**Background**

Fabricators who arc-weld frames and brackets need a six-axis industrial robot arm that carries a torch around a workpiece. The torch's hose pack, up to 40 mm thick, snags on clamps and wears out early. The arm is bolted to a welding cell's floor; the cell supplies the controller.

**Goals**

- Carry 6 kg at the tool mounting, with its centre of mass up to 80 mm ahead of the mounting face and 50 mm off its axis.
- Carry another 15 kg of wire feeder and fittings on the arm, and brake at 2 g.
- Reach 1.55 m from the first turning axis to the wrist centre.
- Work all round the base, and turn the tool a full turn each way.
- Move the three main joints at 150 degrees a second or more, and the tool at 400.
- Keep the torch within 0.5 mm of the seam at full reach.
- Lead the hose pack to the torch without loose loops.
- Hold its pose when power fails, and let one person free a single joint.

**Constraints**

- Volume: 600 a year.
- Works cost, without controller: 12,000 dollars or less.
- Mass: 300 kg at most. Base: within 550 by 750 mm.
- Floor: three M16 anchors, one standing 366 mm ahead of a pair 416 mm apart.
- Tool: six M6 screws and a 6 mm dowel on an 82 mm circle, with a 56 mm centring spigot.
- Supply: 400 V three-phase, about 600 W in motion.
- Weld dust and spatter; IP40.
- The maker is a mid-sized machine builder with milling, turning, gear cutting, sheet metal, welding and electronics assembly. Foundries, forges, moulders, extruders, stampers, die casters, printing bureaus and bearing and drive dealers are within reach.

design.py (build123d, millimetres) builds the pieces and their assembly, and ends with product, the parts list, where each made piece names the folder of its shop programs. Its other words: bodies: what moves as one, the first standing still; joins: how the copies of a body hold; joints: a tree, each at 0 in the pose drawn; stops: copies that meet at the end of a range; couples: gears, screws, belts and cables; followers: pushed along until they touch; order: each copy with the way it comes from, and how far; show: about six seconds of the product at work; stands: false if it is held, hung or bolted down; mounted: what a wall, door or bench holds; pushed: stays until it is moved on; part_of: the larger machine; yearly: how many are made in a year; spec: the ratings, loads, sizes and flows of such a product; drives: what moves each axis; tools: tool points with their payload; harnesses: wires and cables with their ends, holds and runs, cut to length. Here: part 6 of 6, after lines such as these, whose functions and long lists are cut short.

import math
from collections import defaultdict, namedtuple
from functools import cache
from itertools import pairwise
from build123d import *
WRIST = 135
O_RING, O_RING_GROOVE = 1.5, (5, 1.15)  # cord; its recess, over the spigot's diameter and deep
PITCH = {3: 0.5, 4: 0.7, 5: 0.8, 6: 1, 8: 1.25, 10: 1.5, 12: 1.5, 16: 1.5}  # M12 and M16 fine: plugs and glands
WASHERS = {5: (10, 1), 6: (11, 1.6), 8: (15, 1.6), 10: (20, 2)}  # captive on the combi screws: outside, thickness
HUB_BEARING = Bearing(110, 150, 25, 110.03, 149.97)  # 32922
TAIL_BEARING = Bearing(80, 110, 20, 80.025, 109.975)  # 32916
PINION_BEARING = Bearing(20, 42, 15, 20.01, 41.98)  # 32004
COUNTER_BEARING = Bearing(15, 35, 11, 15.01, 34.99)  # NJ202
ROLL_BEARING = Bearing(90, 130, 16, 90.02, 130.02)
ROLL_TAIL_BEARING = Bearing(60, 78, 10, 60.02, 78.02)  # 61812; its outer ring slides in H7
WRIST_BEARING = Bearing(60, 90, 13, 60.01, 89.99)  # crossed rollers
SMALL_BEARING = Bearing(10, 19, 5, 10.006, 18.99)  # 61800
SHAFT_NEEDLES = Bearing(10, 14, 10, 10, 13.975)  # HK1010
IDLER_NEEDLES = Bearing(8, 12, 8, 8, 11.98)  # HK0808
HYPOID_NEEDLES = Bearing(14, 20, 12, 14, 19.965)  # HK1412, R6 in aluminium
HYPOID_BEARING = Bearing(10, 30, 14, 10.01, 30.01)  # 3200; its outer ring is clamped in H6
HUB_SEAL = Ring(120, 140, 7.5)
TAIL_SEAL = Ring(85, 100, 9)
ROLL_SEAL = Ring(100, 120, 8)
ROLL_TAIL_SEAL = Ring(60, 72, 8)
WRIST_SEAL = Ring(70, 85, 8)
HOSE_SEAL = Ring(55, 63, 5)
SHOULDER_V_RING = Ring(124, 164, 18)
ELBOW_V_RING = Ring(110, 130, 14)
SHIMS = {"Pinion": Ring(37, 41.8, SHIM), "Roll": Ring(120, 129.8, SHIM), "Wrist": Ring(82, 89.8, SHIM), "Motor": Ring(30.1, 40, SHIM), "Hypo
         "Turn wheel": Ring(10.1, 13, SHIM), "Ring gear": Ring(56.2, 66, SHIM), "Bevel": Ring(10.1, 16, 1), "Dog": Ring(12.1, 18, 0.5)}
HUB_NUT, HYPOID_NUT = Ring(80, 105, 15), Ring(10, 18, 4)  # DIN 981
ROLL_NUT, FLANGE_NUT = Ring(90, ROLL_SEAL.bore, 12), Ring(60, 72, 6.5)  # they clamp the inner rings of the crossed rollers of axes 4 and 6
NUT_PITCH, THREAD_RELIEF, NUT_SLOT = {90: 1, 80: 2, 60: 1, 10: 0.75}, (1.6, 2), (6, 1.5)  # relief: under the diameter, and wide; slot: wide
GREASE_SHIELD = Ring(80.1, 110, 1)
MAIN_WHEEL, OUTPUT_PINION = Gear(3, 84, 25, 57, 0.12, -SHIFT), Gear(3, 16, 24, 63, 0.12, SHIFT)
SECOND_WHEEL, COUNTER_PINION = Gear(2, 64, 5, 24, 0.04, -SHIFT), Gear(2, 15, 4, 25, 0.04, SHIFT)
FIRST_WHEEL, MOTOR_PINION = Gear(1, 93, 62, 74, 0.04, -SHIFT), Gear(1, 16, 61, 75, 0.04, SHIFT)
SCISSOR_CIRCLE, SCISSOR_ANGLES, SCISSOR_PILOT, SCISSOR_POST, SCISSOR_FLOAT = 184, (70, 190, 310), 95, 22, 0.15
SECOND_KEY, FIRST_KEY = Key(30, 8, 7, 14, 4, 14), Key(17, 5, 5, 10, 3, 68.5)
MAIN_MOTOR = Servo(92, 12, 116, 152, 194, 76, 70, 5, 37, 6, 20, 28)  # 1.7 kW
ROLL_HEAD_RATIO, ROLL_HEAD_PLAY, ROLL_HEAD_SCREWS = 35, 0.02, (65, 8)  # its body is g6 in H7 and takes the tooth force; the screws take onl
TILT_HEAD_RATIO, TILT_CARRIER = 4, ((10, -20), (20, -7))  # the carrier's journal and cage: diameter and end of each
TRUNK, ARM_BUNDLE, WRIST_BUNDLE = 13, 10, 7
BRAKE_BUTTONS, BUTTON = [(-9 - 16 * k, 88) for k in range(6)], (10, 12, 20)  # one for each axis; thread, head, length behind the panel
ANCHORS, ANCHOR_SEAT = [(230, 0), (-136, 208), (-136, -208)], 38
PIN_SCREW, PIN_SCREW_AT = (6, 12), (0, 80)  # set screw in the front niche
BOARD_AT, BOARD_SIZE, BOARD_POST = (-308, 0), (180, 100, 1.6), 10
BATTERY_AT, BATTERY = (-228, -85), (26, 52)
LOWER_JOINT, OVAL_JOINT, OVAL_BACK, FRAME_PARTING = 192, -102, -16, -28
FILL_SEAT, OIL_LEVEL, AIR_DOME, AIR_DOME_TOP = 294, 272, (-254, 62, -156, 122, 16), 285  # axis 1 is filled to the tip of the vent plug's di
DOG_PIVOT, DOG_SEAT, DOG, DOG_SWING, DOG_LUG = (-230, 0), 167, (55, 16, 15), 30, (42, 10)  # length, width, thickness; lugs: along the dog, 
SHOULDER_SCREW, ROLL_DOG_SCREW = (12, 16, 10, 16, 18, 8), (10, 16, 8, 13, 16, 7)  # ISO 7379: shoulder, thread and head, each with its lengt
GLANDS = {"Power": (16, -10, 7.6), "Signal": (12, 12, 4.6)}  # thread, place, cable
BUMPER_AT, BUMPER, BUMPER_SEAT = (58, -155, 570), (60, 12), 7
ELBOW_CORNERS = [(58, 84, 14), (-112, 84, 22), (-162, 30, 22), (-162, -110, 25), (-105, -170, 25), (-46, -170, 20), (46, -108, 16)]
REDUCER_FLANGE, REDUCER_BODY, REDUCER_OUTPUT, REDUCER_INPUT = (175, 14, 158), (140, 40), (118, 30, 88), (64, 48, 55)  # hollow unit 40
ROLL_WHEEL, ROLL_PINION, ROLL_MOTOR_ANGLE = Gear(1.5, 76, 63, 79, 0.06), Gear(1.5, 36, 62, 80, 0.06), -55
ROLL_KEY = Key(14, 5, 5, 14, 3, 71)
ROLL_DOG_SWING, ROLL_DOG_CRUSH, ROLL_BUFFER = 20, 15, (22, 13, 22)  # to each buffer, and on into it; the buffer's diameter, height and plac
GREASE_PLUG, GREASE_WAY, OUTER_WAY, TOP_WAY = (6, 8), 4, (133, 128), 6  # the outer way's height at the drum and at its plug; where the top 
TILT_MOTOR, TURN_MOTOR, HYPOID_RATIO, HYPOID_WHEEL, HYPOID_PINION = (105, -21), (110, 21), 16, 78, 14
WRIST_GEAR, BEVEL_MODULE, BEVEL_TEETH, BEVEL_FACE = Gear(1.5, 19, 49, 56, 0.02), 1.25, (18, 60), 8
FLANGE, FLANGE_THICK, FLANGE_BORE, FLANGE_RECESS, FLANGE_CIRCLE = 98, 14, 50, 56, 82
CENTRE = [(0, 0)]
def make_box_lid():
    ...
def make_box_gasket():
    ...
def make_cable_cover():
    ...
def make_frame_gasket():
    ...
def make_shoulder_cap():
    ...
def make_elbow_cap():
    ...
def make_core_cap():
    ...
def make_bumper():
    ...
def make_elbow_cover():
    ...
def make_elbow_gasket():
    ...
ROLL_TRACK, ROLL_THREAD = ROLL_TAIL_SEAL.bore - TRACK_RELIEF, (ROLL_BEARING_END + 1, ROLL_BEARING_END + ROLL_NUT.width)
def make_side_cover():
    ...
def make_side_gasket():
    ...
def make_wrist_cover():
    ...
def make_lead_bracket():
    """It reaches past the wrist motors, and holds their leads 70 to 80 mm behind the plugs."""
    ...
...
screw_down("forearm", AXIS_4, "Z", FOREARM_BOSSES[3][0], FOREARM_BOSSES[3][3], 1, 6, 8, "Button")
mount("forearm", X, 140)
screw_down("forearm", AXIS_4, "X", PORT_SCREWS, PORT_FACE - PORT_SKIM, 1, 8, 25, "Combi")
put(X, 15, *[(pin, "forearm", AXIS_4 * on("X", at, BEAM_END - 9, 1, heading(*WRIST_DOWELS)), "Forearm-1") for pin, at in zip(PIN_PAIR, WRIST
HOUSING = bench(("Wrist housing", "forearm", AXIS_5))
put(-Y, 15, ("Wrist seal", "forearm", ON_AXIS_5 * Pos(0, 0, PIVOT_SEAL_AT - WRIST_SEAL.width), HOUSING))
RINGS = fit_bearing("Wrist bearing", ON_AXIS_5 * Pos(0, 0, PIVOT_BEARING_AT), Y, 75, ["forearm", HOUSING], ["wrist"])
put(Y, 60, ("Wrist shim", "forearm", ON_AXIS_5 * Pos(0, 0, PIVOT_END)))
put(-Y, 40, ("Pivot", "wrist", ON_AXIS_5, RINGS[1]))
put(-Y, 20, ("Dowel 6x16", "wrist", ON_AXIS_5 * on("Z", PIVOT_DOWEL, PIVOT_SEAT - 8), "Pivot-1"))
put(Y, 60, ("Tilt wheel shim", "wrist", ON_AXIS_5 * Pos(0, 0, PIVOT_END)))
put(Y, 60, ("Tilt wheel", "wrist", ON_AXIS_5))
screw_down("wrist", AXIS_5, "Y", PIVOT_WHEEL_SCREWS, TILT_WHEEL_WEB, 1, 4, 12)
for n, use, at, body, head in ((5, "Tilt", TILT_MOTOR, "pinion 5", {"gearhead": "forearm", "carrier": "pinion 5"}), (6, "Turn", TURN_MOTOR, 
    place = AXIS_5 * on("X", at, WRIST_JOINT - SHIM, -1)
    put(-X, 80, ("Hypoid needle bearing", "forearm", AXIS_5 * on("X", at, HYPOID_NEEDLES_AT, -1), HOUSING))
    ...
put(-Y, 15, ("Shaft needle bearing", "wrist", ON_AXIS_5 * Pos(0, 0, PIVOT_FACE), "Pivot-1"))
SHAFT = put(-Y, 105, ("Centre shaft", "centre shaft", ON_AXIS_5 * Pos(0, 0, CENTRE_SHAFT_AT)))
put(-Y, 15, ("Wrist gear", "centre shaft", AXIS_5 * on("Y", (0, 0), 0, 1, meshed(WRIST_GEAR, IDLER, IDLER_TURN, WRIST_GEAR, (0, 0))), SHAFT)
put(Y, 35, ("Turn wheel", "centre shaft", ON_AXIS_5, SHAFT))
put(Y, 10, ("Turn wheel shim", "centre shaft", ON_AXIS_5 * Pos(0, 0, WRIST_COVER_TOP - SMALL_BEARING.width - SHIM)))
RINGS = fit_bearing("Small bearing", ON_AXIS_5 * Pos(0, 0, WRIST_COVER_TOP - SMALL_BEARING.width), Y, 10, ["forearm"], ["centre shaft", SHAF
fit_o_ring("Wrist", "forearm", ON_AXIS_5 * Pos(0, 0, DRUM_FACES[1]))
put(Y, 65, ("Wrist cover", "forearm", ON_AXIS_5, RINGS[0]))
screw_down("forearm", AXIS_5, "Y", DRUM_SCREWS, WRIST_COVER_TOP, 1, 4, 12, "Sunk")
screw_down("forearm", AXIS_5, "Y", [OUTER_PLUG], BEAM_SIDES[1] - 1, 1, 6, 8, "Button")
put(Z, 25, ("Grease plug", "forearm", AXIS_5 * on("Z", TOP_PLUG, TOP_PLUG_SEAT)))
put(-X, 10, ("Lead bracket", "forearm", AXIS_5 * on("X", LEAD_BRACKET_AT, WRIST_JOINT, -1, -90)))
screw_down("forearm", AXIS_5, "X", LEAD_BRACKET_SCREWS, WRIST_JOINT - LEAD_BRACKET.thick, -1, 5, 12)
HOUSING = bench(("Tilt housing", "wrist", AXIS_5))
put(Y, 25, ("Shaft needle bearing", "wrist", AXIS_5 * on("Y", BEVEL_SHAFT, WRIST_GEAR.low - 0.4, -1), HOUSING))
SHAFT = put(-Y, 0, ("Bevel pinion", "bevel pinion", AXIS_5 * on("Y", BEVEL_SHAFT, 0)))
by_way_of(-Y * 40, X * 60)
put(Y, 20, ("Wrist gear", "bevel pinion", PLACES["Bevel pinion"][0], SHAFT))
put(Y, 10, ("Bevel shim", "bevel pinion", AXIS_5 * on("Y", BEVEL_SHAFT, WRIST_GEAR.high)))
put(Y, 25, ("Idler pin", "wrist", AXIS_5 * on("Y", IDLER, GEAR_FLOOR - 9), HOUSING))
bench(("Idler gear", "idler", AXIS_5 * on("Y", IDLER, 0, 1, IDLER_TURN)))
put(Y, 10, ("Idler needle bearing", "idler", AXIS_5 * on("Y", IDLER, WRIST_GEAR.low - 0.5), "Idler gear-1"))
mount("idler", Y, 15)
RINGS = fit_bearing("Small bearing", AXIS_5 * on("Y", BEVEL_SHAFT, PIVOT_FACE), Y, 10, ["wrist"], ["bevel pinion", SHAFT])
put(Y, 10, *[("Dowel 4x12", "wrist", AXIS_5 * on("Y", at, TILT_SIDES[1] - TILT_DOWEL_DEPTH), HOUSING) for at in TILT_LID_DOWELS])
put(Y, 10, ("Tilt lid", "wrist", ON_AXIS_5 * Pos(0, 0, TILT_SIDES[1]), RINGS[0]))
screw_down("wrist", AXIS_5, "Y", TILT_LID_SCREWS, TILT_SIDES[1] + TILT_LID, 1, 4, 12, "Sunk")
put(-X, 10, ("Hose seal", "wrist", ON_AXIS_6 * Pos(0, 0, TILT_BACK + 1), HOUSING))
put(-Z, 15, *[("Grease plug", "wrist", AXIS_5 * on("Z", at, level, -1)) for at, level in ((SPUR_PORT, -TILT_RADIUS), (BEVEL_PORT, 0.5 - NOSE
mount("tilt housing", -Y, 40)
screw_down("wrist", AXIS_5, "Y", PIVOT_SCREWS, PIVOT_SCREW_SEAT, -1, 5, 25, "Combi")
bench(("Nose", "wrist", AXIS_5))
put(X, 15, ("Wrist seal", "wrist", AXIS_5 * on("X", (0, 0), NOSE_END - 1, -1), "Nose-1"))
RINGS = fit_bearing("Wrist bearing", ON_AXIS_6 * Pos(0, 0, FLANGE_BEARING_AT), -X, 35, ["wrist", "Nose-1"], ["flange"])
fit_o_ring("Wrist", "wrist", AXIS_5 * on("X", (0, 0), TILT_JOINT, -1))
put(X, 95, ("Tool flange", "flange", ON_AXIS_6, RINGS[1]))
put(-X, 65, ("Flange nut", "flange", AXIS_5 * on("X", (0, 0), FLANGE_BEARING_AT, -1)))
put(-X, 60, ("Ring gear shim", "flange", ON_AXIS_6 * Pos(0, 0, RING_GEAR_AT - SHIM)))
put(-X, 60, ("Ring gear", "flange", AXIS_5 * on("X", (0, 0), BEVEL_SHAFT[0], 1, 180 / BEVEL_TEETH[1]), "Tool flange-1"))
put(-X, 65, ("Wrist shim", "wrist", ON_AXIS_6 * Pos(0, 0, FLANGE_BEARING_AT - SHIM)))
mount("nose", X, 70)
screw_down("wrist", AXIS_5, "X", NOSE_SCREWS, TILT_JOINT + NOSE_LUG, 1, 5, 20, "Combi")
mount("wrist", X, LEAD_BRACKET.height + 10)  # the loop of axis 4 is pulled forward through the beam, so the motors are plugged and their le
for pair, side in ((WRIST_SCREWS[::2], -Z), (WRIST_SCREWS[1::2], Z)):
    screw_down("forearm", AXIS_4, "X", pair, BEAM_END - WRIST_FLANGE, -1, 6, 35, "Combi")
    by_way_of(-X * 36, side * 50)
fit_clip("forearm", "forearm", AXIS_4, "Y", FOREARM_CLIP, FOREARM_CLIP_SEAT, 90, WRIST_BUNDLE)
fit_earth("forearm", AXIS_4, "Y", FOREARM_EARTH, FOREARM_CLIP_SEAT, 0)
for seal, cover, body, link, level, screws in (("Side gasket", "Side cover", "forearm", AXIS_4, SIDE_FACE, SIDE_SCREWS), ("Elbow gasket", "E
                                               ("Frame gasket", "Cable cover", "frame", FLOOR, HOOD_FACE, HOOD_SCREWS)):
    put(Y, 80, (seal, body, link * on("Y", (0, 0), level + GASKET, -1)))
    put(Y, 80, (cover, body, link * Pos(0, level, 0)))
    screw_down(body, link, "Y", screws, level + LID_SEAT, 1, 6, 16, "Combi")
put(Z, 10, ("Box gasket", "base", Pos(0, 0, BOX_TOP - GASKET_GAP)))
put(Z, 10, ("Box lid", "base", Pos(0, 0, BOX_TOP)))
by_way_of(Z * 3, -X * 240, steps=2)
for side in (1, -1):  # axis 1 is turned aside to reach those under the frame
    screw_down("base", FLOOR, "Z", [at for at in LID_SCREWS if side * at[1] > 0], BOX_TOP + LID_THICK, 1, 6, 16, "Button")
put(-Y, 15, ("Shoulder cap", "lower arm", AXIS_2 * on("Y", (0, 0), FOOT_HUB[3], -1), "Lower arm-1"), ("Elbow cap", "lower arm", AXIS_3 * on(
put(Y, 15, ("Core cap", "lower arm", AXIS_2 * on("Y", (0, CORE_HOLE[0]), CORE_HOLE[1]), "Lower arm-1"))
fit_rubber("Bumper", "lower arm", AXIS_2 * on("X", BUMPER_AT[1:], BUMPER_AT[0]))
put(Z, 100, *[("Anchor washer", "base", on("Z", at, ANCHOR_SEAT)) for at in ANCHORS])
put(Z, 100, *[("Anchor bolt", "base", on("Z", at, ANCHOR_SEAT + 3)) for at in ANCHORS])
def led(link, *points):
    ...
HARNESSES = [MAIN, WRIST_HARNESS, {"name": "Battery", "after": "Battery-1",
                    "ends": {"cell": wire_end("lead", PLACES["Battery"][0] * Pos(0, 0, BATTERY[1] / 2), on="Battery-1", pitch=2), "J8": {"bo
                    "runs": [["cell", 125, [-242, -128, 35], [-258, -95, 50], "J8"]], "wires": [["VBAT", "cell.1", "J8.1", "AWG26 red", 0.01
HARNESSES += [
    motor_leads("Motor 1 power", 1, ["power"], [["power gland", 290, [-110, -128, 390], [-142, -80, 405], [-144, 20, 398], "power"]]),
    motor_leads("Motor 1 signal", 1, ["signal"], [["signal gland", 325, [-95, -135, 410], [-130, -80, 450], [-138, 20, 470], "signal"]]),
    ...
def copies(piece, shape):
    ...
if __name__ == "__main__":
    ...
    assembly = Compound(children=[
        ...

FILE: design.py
        *copies("Shaft needle bearing", make_needle_bearing(SHAFT_NEEDLES)),  # Shaft needle bearing
        *copies("Centre shaft", make_centre_shaft()),  # Centre shaft
        *copies("Wrist gear", make_wrist_gear()),  # Wrist gear
        *copies("Turn wheel", make_turn_wheel()),  # Turn wheel
        *copies("Turn wheel shim", make_shim(SHIMS["Turn wheel"])),  # Turn wheel shim
        *copies("Small bearing outer ring", make_outer_ring(SMALL_BEARING)),  # Small bearing outer ring
        *copies("Small bearing inner ring", make_inner_ring(SMALL_BEARING)),  # Small bearing inner ring
        *copies("Wrist O-ring", make_o_ring(WRIST_BEARING.outside + 1)),  # Wrist O-ring
        *copies("Wrist cover", make_wrist_cover()),  # Wrist cover
        *copies("Sunk screw M4x12", make_screw("Sunk", 4, 12)),  # Sunk screw M4x12
        *copies("Grease plug", make_set_screw(*GREASE_PLUG)),  # Grease plug
        *copies("Lead bracket", make_lead_bracket()),  # Lead bracket
        *copies("Cap screw M5x12", make_screw("Cap", 5, 12)),  # Cap screw M5x12
        *copies("Tilt housing", make_tilt_housing()),  # Tilt housing
        *copies("Bevel pinion", make_bevel_pinion()),  # Bevel pinion
        *copies("Bevel shim", make_shim(SHIMS["Bevel"])),  # Bevel shim
        *copies("Idler pin", make_dowel(8, 18)),  # Idler pin
        *copies("Idler gear", make_idler_gear()),  # Idler gear
        *copies("Idler needle bearing", make_needle_bearing(IDLER_NEEDLES)),  # Idler needle bearing
        *copies("Dowel 4x12", make_dowel(4, 12)),  # Dowel 4x12
        *copies("Tilt lid", make_tilt_lid()),  # Tilt lid
        *copies("Hose seal", make_lip_seal(HOSE_SEAL)),  # Hose seal
        *copies("Combi screw M5x25", make_screw("Combi", 5, 25)),  # Combi screw M5x25
        *copies("Nose", make_nose()),  # Nose
        *copies("Tool flange", make_tool_flange()),  # Tool flange
        *copies("Flange nut", make_flange_nut()),  # Flange nut
        *copies("Ring gear shim", make_shim(SHIMS["Ring gear"])),  # Ring gear shim
        *copies("Ring gear", make_ring_gear()),  # Ring gear
        *copies("Combi screw M5x20", make_screw("Combi", 5, 20)),  # Combi screw M5x20
        *copies("Side gasket", make_side_gasket()),  # Side gasket
        *copies("Side cover", make_side_cover()),  # Side cover
        *copies("Elbow gasket", make_elbow_gasket()),  # Elbow gasket
        *copies("Elbow cover", make_elbow_cover()),  # Elbow cover
        *copies("Frame gasket", make_frame_gasket()),  # Frame gasket
        *copies("Cable cover", make_cable_cover()),  # Cable cover
        *copies("Box gasket", make_box_gasket()),  # Box gasket
        *copies("Box lid", make_box_lid()),  # Box lid
        *copies("Shoulder cap", make_shoulder_cap()),  # Shoulder cap
        *copies("Elbow cap", make_elbow_cap()),  # Elbow cap
        *copies("Core cap", make_core_cap()),  # Core cap
        *copies("Bumper", make_bumper()),  # Bumper
        *copies("Anchor washer", make_anchor_washer()),  # Anchor washer
        *copies("Anchor bolt", make_screw("Cap", 16, ANCHOR_SEAT + 3)),  # Anchor bolt
    ])


# ======== Product
WHITE = "#e6e0da paint"
IRON, DUCTILE, CAST_ALUMINIUM, ALUMINIUM = "cast iron", "ductile iron", "aluminium A356", "aluminium 6061-T6"
GEAR_STEEL, SHAFT_STEEL, PLATE_STEEL = "case-hardening steel 16MnCr5", "alloy steel 42CrMo4", "mild steel S235"


def made(material, finish, *names, **more):
    return {name: {"folder": name.lower().replace(" ", "_"), "material": material, "finish": finish, **more} for name in names}


def bought(title, material, finish, grams, **more):
    """The pieces of one bought part or unit, with the mass of each."""
    return {name: {"bought": title, "material": material, "finish": finish, "grams": mass, **more} for name, mass in grams.items()}


def threads(d, places, start, end, male=False, pitch=None):
    return [{"male": male, "d": d, "pitch": pitch or PITCH.get(d, 1.5), "from": [*at, start], "to": [*at, end]} for at in places]


def nut_thread(nut, start, end, male=False):
    return threads(nut.bore, CENTRE, start, end, male, NUT_PITCH[nut.bore])


def sizes(ring):
    return "{} x {} x {}".format(*ring)


def bearing(name, title, ring, grams, halves=("outer ring", "inner ring")):
    return bought(f"{title}, {sizes(ring)}", "bearing steel 100Cr6", "ground steel", {f"{name} {half}": grams * share for half, share in zip(halves, (0.3, 0.7))})


def motor(name, title, finish, grams, tapped_holes=(), **more):
    parts = {"stator": 0.62, "rotor": 0.1, "brake": 0.2, "resolver": 0.08, **more}
    pieces = bought(f"AC servo motor for up to 4500 rpm, {title}, with 24 V spring brake, resolver and thermistor", "steel", finish, {f"{name} {part}": round(grams * share) for part, share in parts.items()})
    pieces[f"{name} rotor"]["finish"] = "bright steel"
    if tapped_holes:
        pieces[f"{name} stator"]["threads"] = tapped_holes
    return pieces


def hinge(name, on_body, moves, place, axis, limits=None):
    return {"name": name, "type": "hinge", "on": on_body, "moves": moves, "at": list(place.position), "axis": list(axis), **({"range": limits} if limits else {})}

def spindle(body, on_body, piece, axis, copy=1):
    return hinge(body, on_body, body, PLACES[piece][copy - 1], axis)


def mesh(follows, drive, ratio, follower, driver, **more):
    return {"follows": follows, "drive": drive, "ratio": ratio, "between": [follower, driver], **more}


def drive(n, name, copy, rated, peak, speed, **more):
    return {"joint": f"axis {n}", "by": [f"{name} motor stator-{copy}", f"{name} motor rotor-{copy}"], "rated": rated, "peak": peak, "speed": speed, "brake": True, **more}


def pose(seconds, *angles):
    return {"move": {f"axis {n}": angle for n, angle in enumerate(angles, 1)}, "seconds": seconds}


STRAIN_WAVE = "strain wave reducer, hollow unit size 40 with centring recess, 100 to 1, 265 N m"
HYPOID_SET = "hypoid reducer set 48 to 3, offset 21, lapped"
PAINTED = {(4, 10), (6, 10), (6, 25), (6, 40)}  # cap screws that are sprayed with the robot; hidden ones of these sizes stay black
SCREW_STANDARDS = {"Cap": "ISO4762", "Button": "ISO7380", "Sunk": "ISO10642"}

product = {
    "name": "Six-axis welding robot with hollow wrist, 6 kg at 1.55 m",
    "yearly": 600,
    "pieces": {
        **made(IRON, WHITE, "Base", "Frame", "Lower cover", "Oval cover"),
        **made(DUCTILE, WHITE, "Lower arm"),
        **made(CAST_ALUMINIUM, WHITE, "Cable cover", "Elbow housing", "Elbow cover", "Gear cover", "Forearm", "Side cover", "Wrist housing", "Tilt housing", "Nose"),
        **made(ALUMINIUM, WHITE, "Elbow ring", "Wrist cover", "Tilt lid", "Box lid", "Gland plate", "Channel lid", "Option plate"),
        **made(PLATE_STEEL, WHITE, "Connector panel"),
        **made("structural steel S355", WHITE, "Stop dog", "Elbow stop", "Roll dog"),
        **made(SHAFT_STEEL, "ground steel", "Roll nut", threads=nut_thread(ROLL_NUT, 0, ROLL_NUT.width)),
        **made(SHAFT_STEEL, "bright steel", "Flange nut", threads=nut_thread(FLANGE_NUT, 0, FLANGE_NUT.width)),
        **made(GEAR_STEEL, "ground steel", "Roll shaft", threads=nut_thread(ROLL_NUT, *ROLL_THREAD, male=True)),
        **made("spring steel", "bright steel", "Tilt wheel shim", "Scissor spring"),
        **made(GEAR_STEEL, "ground steel", "Main wheel", "Scissor wheel", "Output pinion", "Second wheel", "Countershaft", "First wheel", "Motor pinion", "Roll pinion", "Idler gear", "Wrist gear"),
        **made(SHAFT_STEEL, "blackened steel", "Pivot"),
        **made(SHAFT_STEEL, "nickel", "Tool flange", threads=nut_thread(FLANGE_NUT, *FLANGE_THREAD, male=True)),
        **made(SHAFT_STEEL, WHITE, "Stop pin"),
        **made("steel C45", "zinc steel", "Hub washer", "Head washer"),
        **made("steel C45", "blackened steel", "Guide sleeve"),
        **made(PLATE_STEEL, "zinc steel", "Floor plate", "Motor plate", "Cable bracket", "Lead bracket"),
        **made("TPE", "#e6e0da plastic", "Shoulder cap", "Elbow cap", "Core cap"),
        **made("acetal (POM)", "black plastic", "Guide ring", "Cable liner", "Hub liner"),
        **made("rubber NBR", "black rubber", "Bumper"),
        **made("rubber NBR", "#d6c4a0 plastic", "Damper"),
        **made("rubber NBR", "#e6e0da plastic", "Lug buffer", "Roll buffer"),
        **made("rubber NBR", "grey rubber", "Box gasket", "Panel gasket", "Option gasket", "Gland gasket", "Frame gasket", "Elbow gasket", "Side gasket"),
        **made("FR4", "green plastic", "Measurement board"),
        **motor("Main motor", "400 V 1.7 kW, 5.5 N m, brake of 10 N m for stops of 640 J, oil-tight flange with FKM shaft seal", WHITE, 6800, plug=0.01),
        **motor("Elbow motor", "400 V 750 W, 2.6 N m", "black paint", 3400),
        **motor("Roll motor", "400 V 200 W, 0.64 N m, plug-in flange", "black paint", 1250, [{"male": False, "d": 4, "pitch": PITCH[4], "from": led(place, (0, 0, -5))[0], "to": led(place, (0, 0, -12))[0]} for place in ROLL_MOTOR_SCREWS]),
        **bought(f"planetary gearbox {ROLL_HEAD_RATIO} to 1, size 56, under 3 arcmin, with its sun pinion", "alloy steel", "bright steel", {"Roll gearbox": 660, "Roll carrier": 187, "Sun pinion": 3}),
        **motor("Tilt motor", f"400 V 150 W, 0.42 N m, on a planetary gearbox {TILT_HEAD_RATIO} to 1", "black paint", 1000, stator=0.45, gearhead=0.135, carrier=0.035),
        **motor("Turn motor", "400 V 150 W, 0.42 N m, long bearing nose", "black paint", 900),
        **bought(STRAIN_WAVE, "alloy steel", "grey steel", {"Reducer housing": 5236}),
        **bought(STRAIN_WAVE, "bearing steel", "bright steel", {"Reducer output": 1540}, threads=threads(6, REDUCER_OUTPUT_SCREWS, REDUCER_OUTPUT[1], REDUCER_OUTPUT[1] - 10)),
        **bought(STRAIN_WAVE, "alloy steel", "bright steel", {"Wave generator": 660}, threads=threads(4, REDUCER_INPUT_SCREWS, -REDUCER_INPUT[1], 6.5 - REDUCER_INPUT[1])),
        **bought("timing pulley HTD 5M, 52 teeth, 15 mm belt, one flange, finish-bored", "aluminium", "aluminium", {"Reducer pulley": 95}),
        **bought("timing pulley HTD 5M, 40 teeth, 15 mm belt, one flange, bore 19 with keyway", "steel", "blackened steel", {"Motor pulley": 400}),
        **bought("toothed belt HTD 450-5M-15", "rubber", "black rubber", {"Belt": 27}),
        **{piece: entry for use, kind, grams in (("Tilt", "ring", 200), ("Turn", "hub", 270)) for piece, entry in (  # each is sold as a matched pair
            bought(f"{HYPOID_SET}, {kind} wheel", GEAR_STEEL, "ground steel", {f"{use} wheel": grams})
            | bought(f"{HYPOID_SET}, {kind} wheel", GEAR_STEEL, "ground steel", {f"{use} pinion": 55}, threads=threads(10, CENTRE, *HYPOID_THREAD, male=True, pitch=NUT_PITCH[10]))).items()},
        **bought("ground bevel gear set, module 1.25, 18 and 60 teeth, bore and shank ground to drawing", GEAR_STEEL, "ground steel", {"Bevel pinion": 30, "Ring gear": 190}),
        **bearing("Hub bearing", "taper roller bearing 32922", HUB_BEARING, 1250, ("cup", "cone")),
        **bearing("Tail bearing", "taper roller bearing 32916", TAIL_BEARING, 550, ("cup", "cone")),
        **bearing("Pinion bearing", "taper roller bearing 32004", PINION_BEARING, 98, ("cup", "cone")),
        **bearing("Counter bearing", "cylindrical roller bearing NJ202 C3", COUNTER_BEARING, 49, ("inner ring", "outer ring")),
        **bearing("Roll bearing", "crossed roller bearing", ROLL_BEARING, 750),
        **bearing("Roll tail bearing", "thin section bearing 61812", ROLL_TAIL_BEARING, 110),
        **bearing("Wrist bearing", "crossed roller bearing", WRIST_BEARING, 300),
        **bearing("Small bearing", "ball bearing 61800", SMALL_BEARING, 5.5),
        **bearing("Hypoid bearing", "double row angular contact bearing 3200", HYPOID_BEARING, 50),
        **{name: {"bought": f"self-locking shaft nut M{ring.bore} x {NUT_PITCH[ring.bore]}, {ring.outside} x {ring.width}", "material": "steel", "finish": "bright steel", "grams": grams,
                  "threads": threads(ring.bore, CENTRE, 0, ring.width, pitch=NUT_PITCH[ring.bore])} for name, ring, grams in (("Hub nut", HUB_NUT, 400), ("Hypoid nut", HYPOID_NUT, 5))},
        **bought(f"sheet steel grease shield for bearing 32916, {sizes(GREASE_SHIELD)}", "steel", "zinc steel", {"Grease shield": 35}),
        **{f"{name} needle bearing": {"bought": f"drawn cup needle bearing HK{ring.bore:02}{ring.width:02}, {sizes(ring)}", "material": "bearing steel 100Cr6", "finish": "bright steel", "grams": grams}
           for name, ring, grams in (("Shaft", SHAFT_NEEDLES, 4), ("Idler", IDLER_NEEDLES, 3), ("Hypoid", HYPOID_NEEDLES, 10))},
        **{f"{name} shim": {"bought": f"precision shim ring {sizes(ring)}", "material": "spring steel", "finish": "bright steel"} for name, ring in SHIMS.items()},
        "Motor O-ring": {"bought": f"ORING {MAIN_MOTOR.pilot + 1}x{O_RING}"},
        "Wrist O-ring": {"bought": f"ORING {WRIST_BEARING.outside + 1}x{O_RING}"},
        **bought("sealing washer 4 x 8 x 1", "rubber NBR", "black rubber", {"Sealing washer": 0.1}),
        **{f"Flanged sleeve {length}": {"bought": f"flanged compression limiter for M{d}, {length} long", "material": "steel", "finish": "zinc steel"} for d, length in ((8, BUMPER_SEAT), (5, SCISSOR_POST))},
        **bought("shoulder screw ISO 7379, shoulder 10 x 16, thread M8", "alloy steel", WHITE, {"Roll dog screw": 25}, threads=threads(ROLL_DOG_SCREW[2], CENTRE, 0, -ROLL_DOG_SCREW[3], male=True)),
        **bought("shoulder screw ISO 7379, shoulder 12 x 16, thread M10", "alloy steel", "blackened steel", {"Shoulder screw": 38}, threads=threads(SHOULDER_SCREW[2], CENTRE, 0, -SHOULDER_SCREW[3], male=True)),
        **{name: {"bought": f"rotary shaft seal {sizes(ring)}, FKM", "material": "rubber FKM", "finish": "black rubber", "grams": grams} for name, ring, grams in (
            ("Hub seal", HUB_SEAL, 70), ("Tail seal", TAIL_SEAL, 62), ("Roll seal", ROLL_SEAL, 60), ("Roll tail seal", ROLL_TAIL_SEAL, 22), ("Wrist seal", WRIST_SEAL, 32), ("Hose seal", HOSE_SEAL, 8))},
        **bought(f"V-ring face seal {sizes(SHOULDER_V_RING)}", "rubber NBR", "black rubber", {"Shoulder V-ring": 70}),
        **bought(f"V-ring face seal {sizes(ELBOW_V_RING)}", "rubber NBR", "black rubber", {"Elbow V-ring": 35}),
        **{f"Key {key.width}x{key.height}x{key.length}": {"bought": f"parallel key DIN 6885 A {key.width} x {key.height} x {key.length}", "material": "steel C45", "finish": "bright steel"}
           for key in (FIRST_KEY, SECOND_KEY, ELBOW_KEY, ROLL_KEY)},
        **bought("hardened and ground pin ISO 8734, 10 x 100", "bearing steel 100Cr6", "ground steel", {"Centre shaft": 62}),
        **bought("hardened and ground pin ISO 8734, 8 x 18", "bearing steel 100Cr6", "ground steel", {"Idler pin": 7}),
        **{f"Dowel {size}": {"bought": f"ISO2338 {size}"} for size in ("8x24", "6x16", "4x12")},
        **{f"Diamond pin {size}": {"bought": f"hardened diamond locating pin {size}, straight, shank m6, head g6", "material": "bearing steel 100Cr6", "finish": "ground steel"} for size in ("8x24", "6x16")},
        **{f"{kind} screw M{d}x{length}": {"bought": f"{SCREW_STANDARDS[kind]} M{d}x{length}", "finish": "blackened steel" if kind == "Cap" and (d, length) not in PAINTED else WHITE}
           for kind, d, length in sorted(SCREWS) if kind in SCREW_STANDARDS},
        **{f"{kind} screw M{d}x{length}": {"bought": f"socket cap screw M{d} x {length}, class 10.9, with captive hardened washer", "material": "steel, class 10.9", "finish": WHITE,
                                           "threads": threads(d, CENTRE, -WASHERS[d][1], -length, male=True)} for kind, d, length in sorted(SCREWS) if kind == "Combi"},
        **{f"P-clip {bundle}": {"bought": f"P-clip {bundle} mm, band 12 wide, rubber-lined steel, for M5", "material": "steel", "finish": "zinc steel", "grams": bundle // 2}
           for bundle in (BATTERY[0], TRUNK, ARM_BUNDLE, WRIST_BUNDLE)},
        **{f"{use} gland": {"bought": f"brass cable gland M{d} x 1.5, IP68", "material": "brass", "finish": WHITE, "grams": d, "threads": threads(d, CENTRE, 0, -6, male=True)} for use, (d, _, _) in GLANDS.items()},
        **bought("screw plug DIN 908 M12 x 1.5 with bonded seal", "steel", WHITE, {"Oil plug": 14}, threads=threads(12, CENTRE, 0, -12, male=True)),
        **bought("moulded blanking plug M16 x 1.5", "nylon", "black plastic", {"Drum plug": 3}, threads=threads(16, CENTRE, 0, -9, male=True)),
        **bought("gearbox vent plug M12 x 1.5 with bonded seal and dipstick, opens at 0.2 bar", "brass", "nickel", {"Vent plug": 20}, threads=threads(12, CENTRE, 0, AIR_DOME_TOP - FILL_SEAT, male=True)),
        **bought("heavy-duty bulkhead socket size 16B with flange gasket and cover, 40 crimp contacts 500 V 16 A and leading earth", "aluminium", "#8d8a8e paint", {"Power socket": 190, "Power insert": 90}),
        **bought("heavy-duty bulkhead housing size 16B with flange gasket and cover, empty", "aluminium", "#8d8a8e paint", {"User socket": 190}),
        **bought("M23 panel socket, 12 contacts, with panel seal", "brass", "nickel", {"Signal socket": 45}, threads=threads(20, CENTRE, 0, -16, male=True)),
        **bought("momentary change-over push button 10 mm, 24 V 2 A, with panel seal and three-pin socket", "stainless steel 304", "nickel", {"Brake button": 7}, threads=threads(BUTTON[0], CENTRE, 0, -BUTTON[2], male=True, pitch=0.75)),
        **bought("blanking plug M16 x 1.5 with seal", "brass", "nickel", {"Blanking plug": 20}, threads=threads(16, CENTRE, 0, -9, male=True)),
        **bought("lock nut M20 x 1.5", "brass", "nickel", {"Socket nut": 5}, threads=threads(20, CENTRE, 0, 3)),
        **bought("lock nut M16 x 1.5", "brass", "nickel", {"Plug nut": 4}, threads=threads(16, CENTRE, 0, 3)),
        **bought("lock nut M10 x 0.75", "brass", "nickel", {"Button nut": 2}, threads=threads(BUTTON[0], CENTRE, 0, 3, pitch=0.75)),
        **bought("hexagon stand-off M3 x 10, male and female", "brass", "nickel", {"Board post": 2}, threads=threads(3, CENTRE, 0, -5, male=True) + threads(3, CENTRE, BOARD_POST, BOARD_POST - 6)),
        **bought("primary lithium battery 3.6 V, size C, with fuse and lead", "steel", "blue plastic", {"Battery": 55}),
        "Set screw": {"bought": "ISO4026 M{}x{}".format(*PIN_SCREW), "finish": WHITE},
        "Grease plug": {"bought": "ISO4026 M{}x{}".format(*GREASE_PLUG), "finish": WHITE},
        "Nut M5": {"bought": "ISO4032 M5"},
        "Anchor washer": {"bought": "ISO7089 M16", "finish": "blackened steel"},
        **bought("floor anchor bolt with M16 socket head", "steel", "blackened steel", {"Anchor bolt": 105}, hosted=True),  # M16 x 60 into the cell's floor, drawn as far as its face
    },
    "bodies": BODIES,
    "joins": JOINS,

    "joints": [  # the ranges are the controller's: the stops of axes 1 to 4 stand 1 to 5 degrees beyond
        hinge("axis 1", "base", "frame", Pos(0, 0, LOWER_JOINT), Z, [-180, 180]),
        hinge("axis 2", "frame", "lower arm", AXIS_2, Y, [-90, 150]),
        hinge("axis 3", "lower arm", "elbow", AXIS_3, Y, [-238, 79]),
        hinge("axis 4", "elbow", "forearm", AXIS_4, X, [-175, 175]),
        hinge("axis 5", "forearm", "wrist", AXIS_5, Y, [-120, 120]),
        hinge("axis 6", "wrist", "flange", AXIS_5, X, [-400, 400]),
        *(spindle(f"{body} {n}", "frame", piece, axis, n) for n, axis in ((1, Z), (2, Y)) for body, piece in (("pinion", "Output pinion"), ("countershaft", "Countershaft"), ("rotor", "Motor pinion"))),
        spindle("wave generator", "elbow", "Wave generator", Y),
        spindle("rotor 3", "elbow", "Elbow motor rotor", Y),
        spindle("pinion 4", "elbow", "Roll carrier", X),
        spindle("rotor 4", "elbow", "Roll motor rotor", X),
        spindle("pinion 5", "forearm", "Tilt motor carrier", X),
        spindle("rotor 5", "forearm", "Tilt motor rotor", X),
        spindle("bevel pinion", "wrist", "Bevel pinion", Y),
        spindle("idler", "wrist", "Idler gear", Y),
        spindle("centre shaft", "wrist", "Centre shaft", Y),
        spindle("rotor 6", "forearm", "Turn motor rotor", X),
        hinge("stop dog", "frame", "stop dog", PLACES["Stop dog"][0], Z, [-DOG_SWING, DOG_SWING]),
        hinge("roll dog", "forearm", "roll dog", PLACES["Roll dog"][0], X, [-2 * ROLL_DOG_SWING, 0]),
    ],
    "stops": [*({"joint": "stop dog", "at": end, "between": ["Stop dog-1", "Lower cover-1"]} for end in (-DOG_SWING, DOG_SWING)),
              *({"joint": "roll dog", "at": end, "between": ["Roll dog-1", f"Roll buffer-{k}"]} for k, end in ((1, -2 * ROLL_DOG_SWING), (2, 0)))],
    "followers": [{"joint": "stop dog", "between": ["Stop dog-1", "Stop pin-1"], "pushed": True}, {"joint": "roll dog", "between": ["Roll dog-1", "Gear cover-1"], "pushed": True}],
    "couples": [
        *(couple for n in (1, 2) for couple in (
            mesh(f"pinion {n}", f"axis {n}", (1 if n == 1 else -1) * MAIN_WHEEL.teeth / OUTPUT_PINION.teeth, f"Output pinion-{n}", f"Main wheel-{n}"),
            mesh(f"countershaft {n}", f"pinion {n}", -SECOND_WHEEL.teeth / COUNTER_PINION.teeth, f"Countershaft-{n}", f"Second wheel-{n}"),
            mesh(f"rotor {n}", f"countershaft {n}", -FIRST_WHEEL.teeth / MOTOR_PINION.teeth, f"Motor pinion-{n}", f"First wheel-{n}"))),
        mesh("wave generator", "axis 3", 100, "Wave generator-1", "Reducer output-1", unit=True),
        {"follows": "rotor 3", "drive": "wave generator", "between": ["Motor pulley-1", "Reducer pulley-1"], "belt": "Belt-1"},
        mesh("pinion 4", "axis 4", -ROLL_WHEEL.teeth / ROLL_PINION.teeth, "Roll pinion-1", "Roll shaft-1"),
        mesh("rotor 4", "pinion 4", ROLL_HEAD_RATIO, "Sun pinion-1", "Roll carrier-1", unit=True),
        mesh("pinion 5", "axis 5", HYPOID_RATIO, "Tilt pinion-1", "Tilt wheel-1", unit=True),
        mesh("rotor 5", "pinion 5", TILT_HEAD_RATIO, "Tilt motor rotor-1", "Tilt motor carrier-1", unit=True),
        mesh("bevel pinion", "axis 6", -BEVEL_TEETH[1] / BEVEL_TEETH[0], "Bevel pinion-1", "Ring gear-1"),
        mesh("idler", "bevel pinion", -1, "Idler gear-1", "Wrist gear-2"),
        mesh("centre shaft", "idler", -1, "Wrist gear-1", "Idler gear-1"),
        mesh("rotor 6", "centre shaft", HYPOID_RATIO, "Turn pinion-1", "Turn wheel-1", unit=True),  # the turns that axis 5 adds to this rotor are left out
    ],
    "drives": [  # motor torque x ratio x efficiency
        drive(1, "Main", 1, 670, 1800, 180),  # 5.5 x 130.2 x 0.94
        drive(2, "Main", 2, 670, 1800, 180),
        drive(3, "Elbow", 1, 230, 560, 180),  # 2.6 x 130 x 0.7
        drive(4, "Roll", 1, 42, 120, 320),  # 0.64 x 73.9 x 0.9
        drive(5, "Tilt", 1, 18, 50, 360),  # 0.42 x 64 x 0.7
        drive(6, "Turn", 1, 14, 35, 500, **{"with": "axis 5"}),  # 0.42 x 53.3 x 0.65
    ],
    "tools": [{"on": "Tool flange-1", "at": list((AXIS_5 * Pos(WRIST, 0, 0)).position), "payload_kg": 6}],
    "harnesses": HARNESSES,
    "order": ORDER[0],
    "show": [
        pose(1.5, -35, 25, 5, 0, 60, -90),
        {**pose(2, 35, 32, -4, 0, 62, 90), "steady": True},
        pose(1.3, 70, -20, -25, 100, -65, 200),
        pose(1.4, 0, 0, 0, 0, 0, 0),
    ],
    "stands": False,
    "mounted": ["Base-1", *(f"Anchor bolt-{k}" for k in (1, 2, 3))],
    "part_of": "welding cell, to whose floor plate it is bolted",
    "spec": {"grams": 260000, "size": [None, None, 1392], "volts": 400, "watts": 600, "ip": 40, "mates": [["Tool flange-1", f"PCD {FLANGE_CIRCLE}"]],
             "loads": [{"on": "Tool flange-1", "newtons": 180, "way": [0, 0, -1], "at": list((AXIS_5 * Pos(WRIST, 0, 0)).position)},  # 6 kg, and 15 kg on the elbow, braked at 2 g
                       {"on": "Elbow housing-1", "newtons": 440, "way": [0, 0, -1], "at": list((AXIS_3 * Pos(-60, 20, ELBOW_CORNERS[0][1])).position)}]},
}
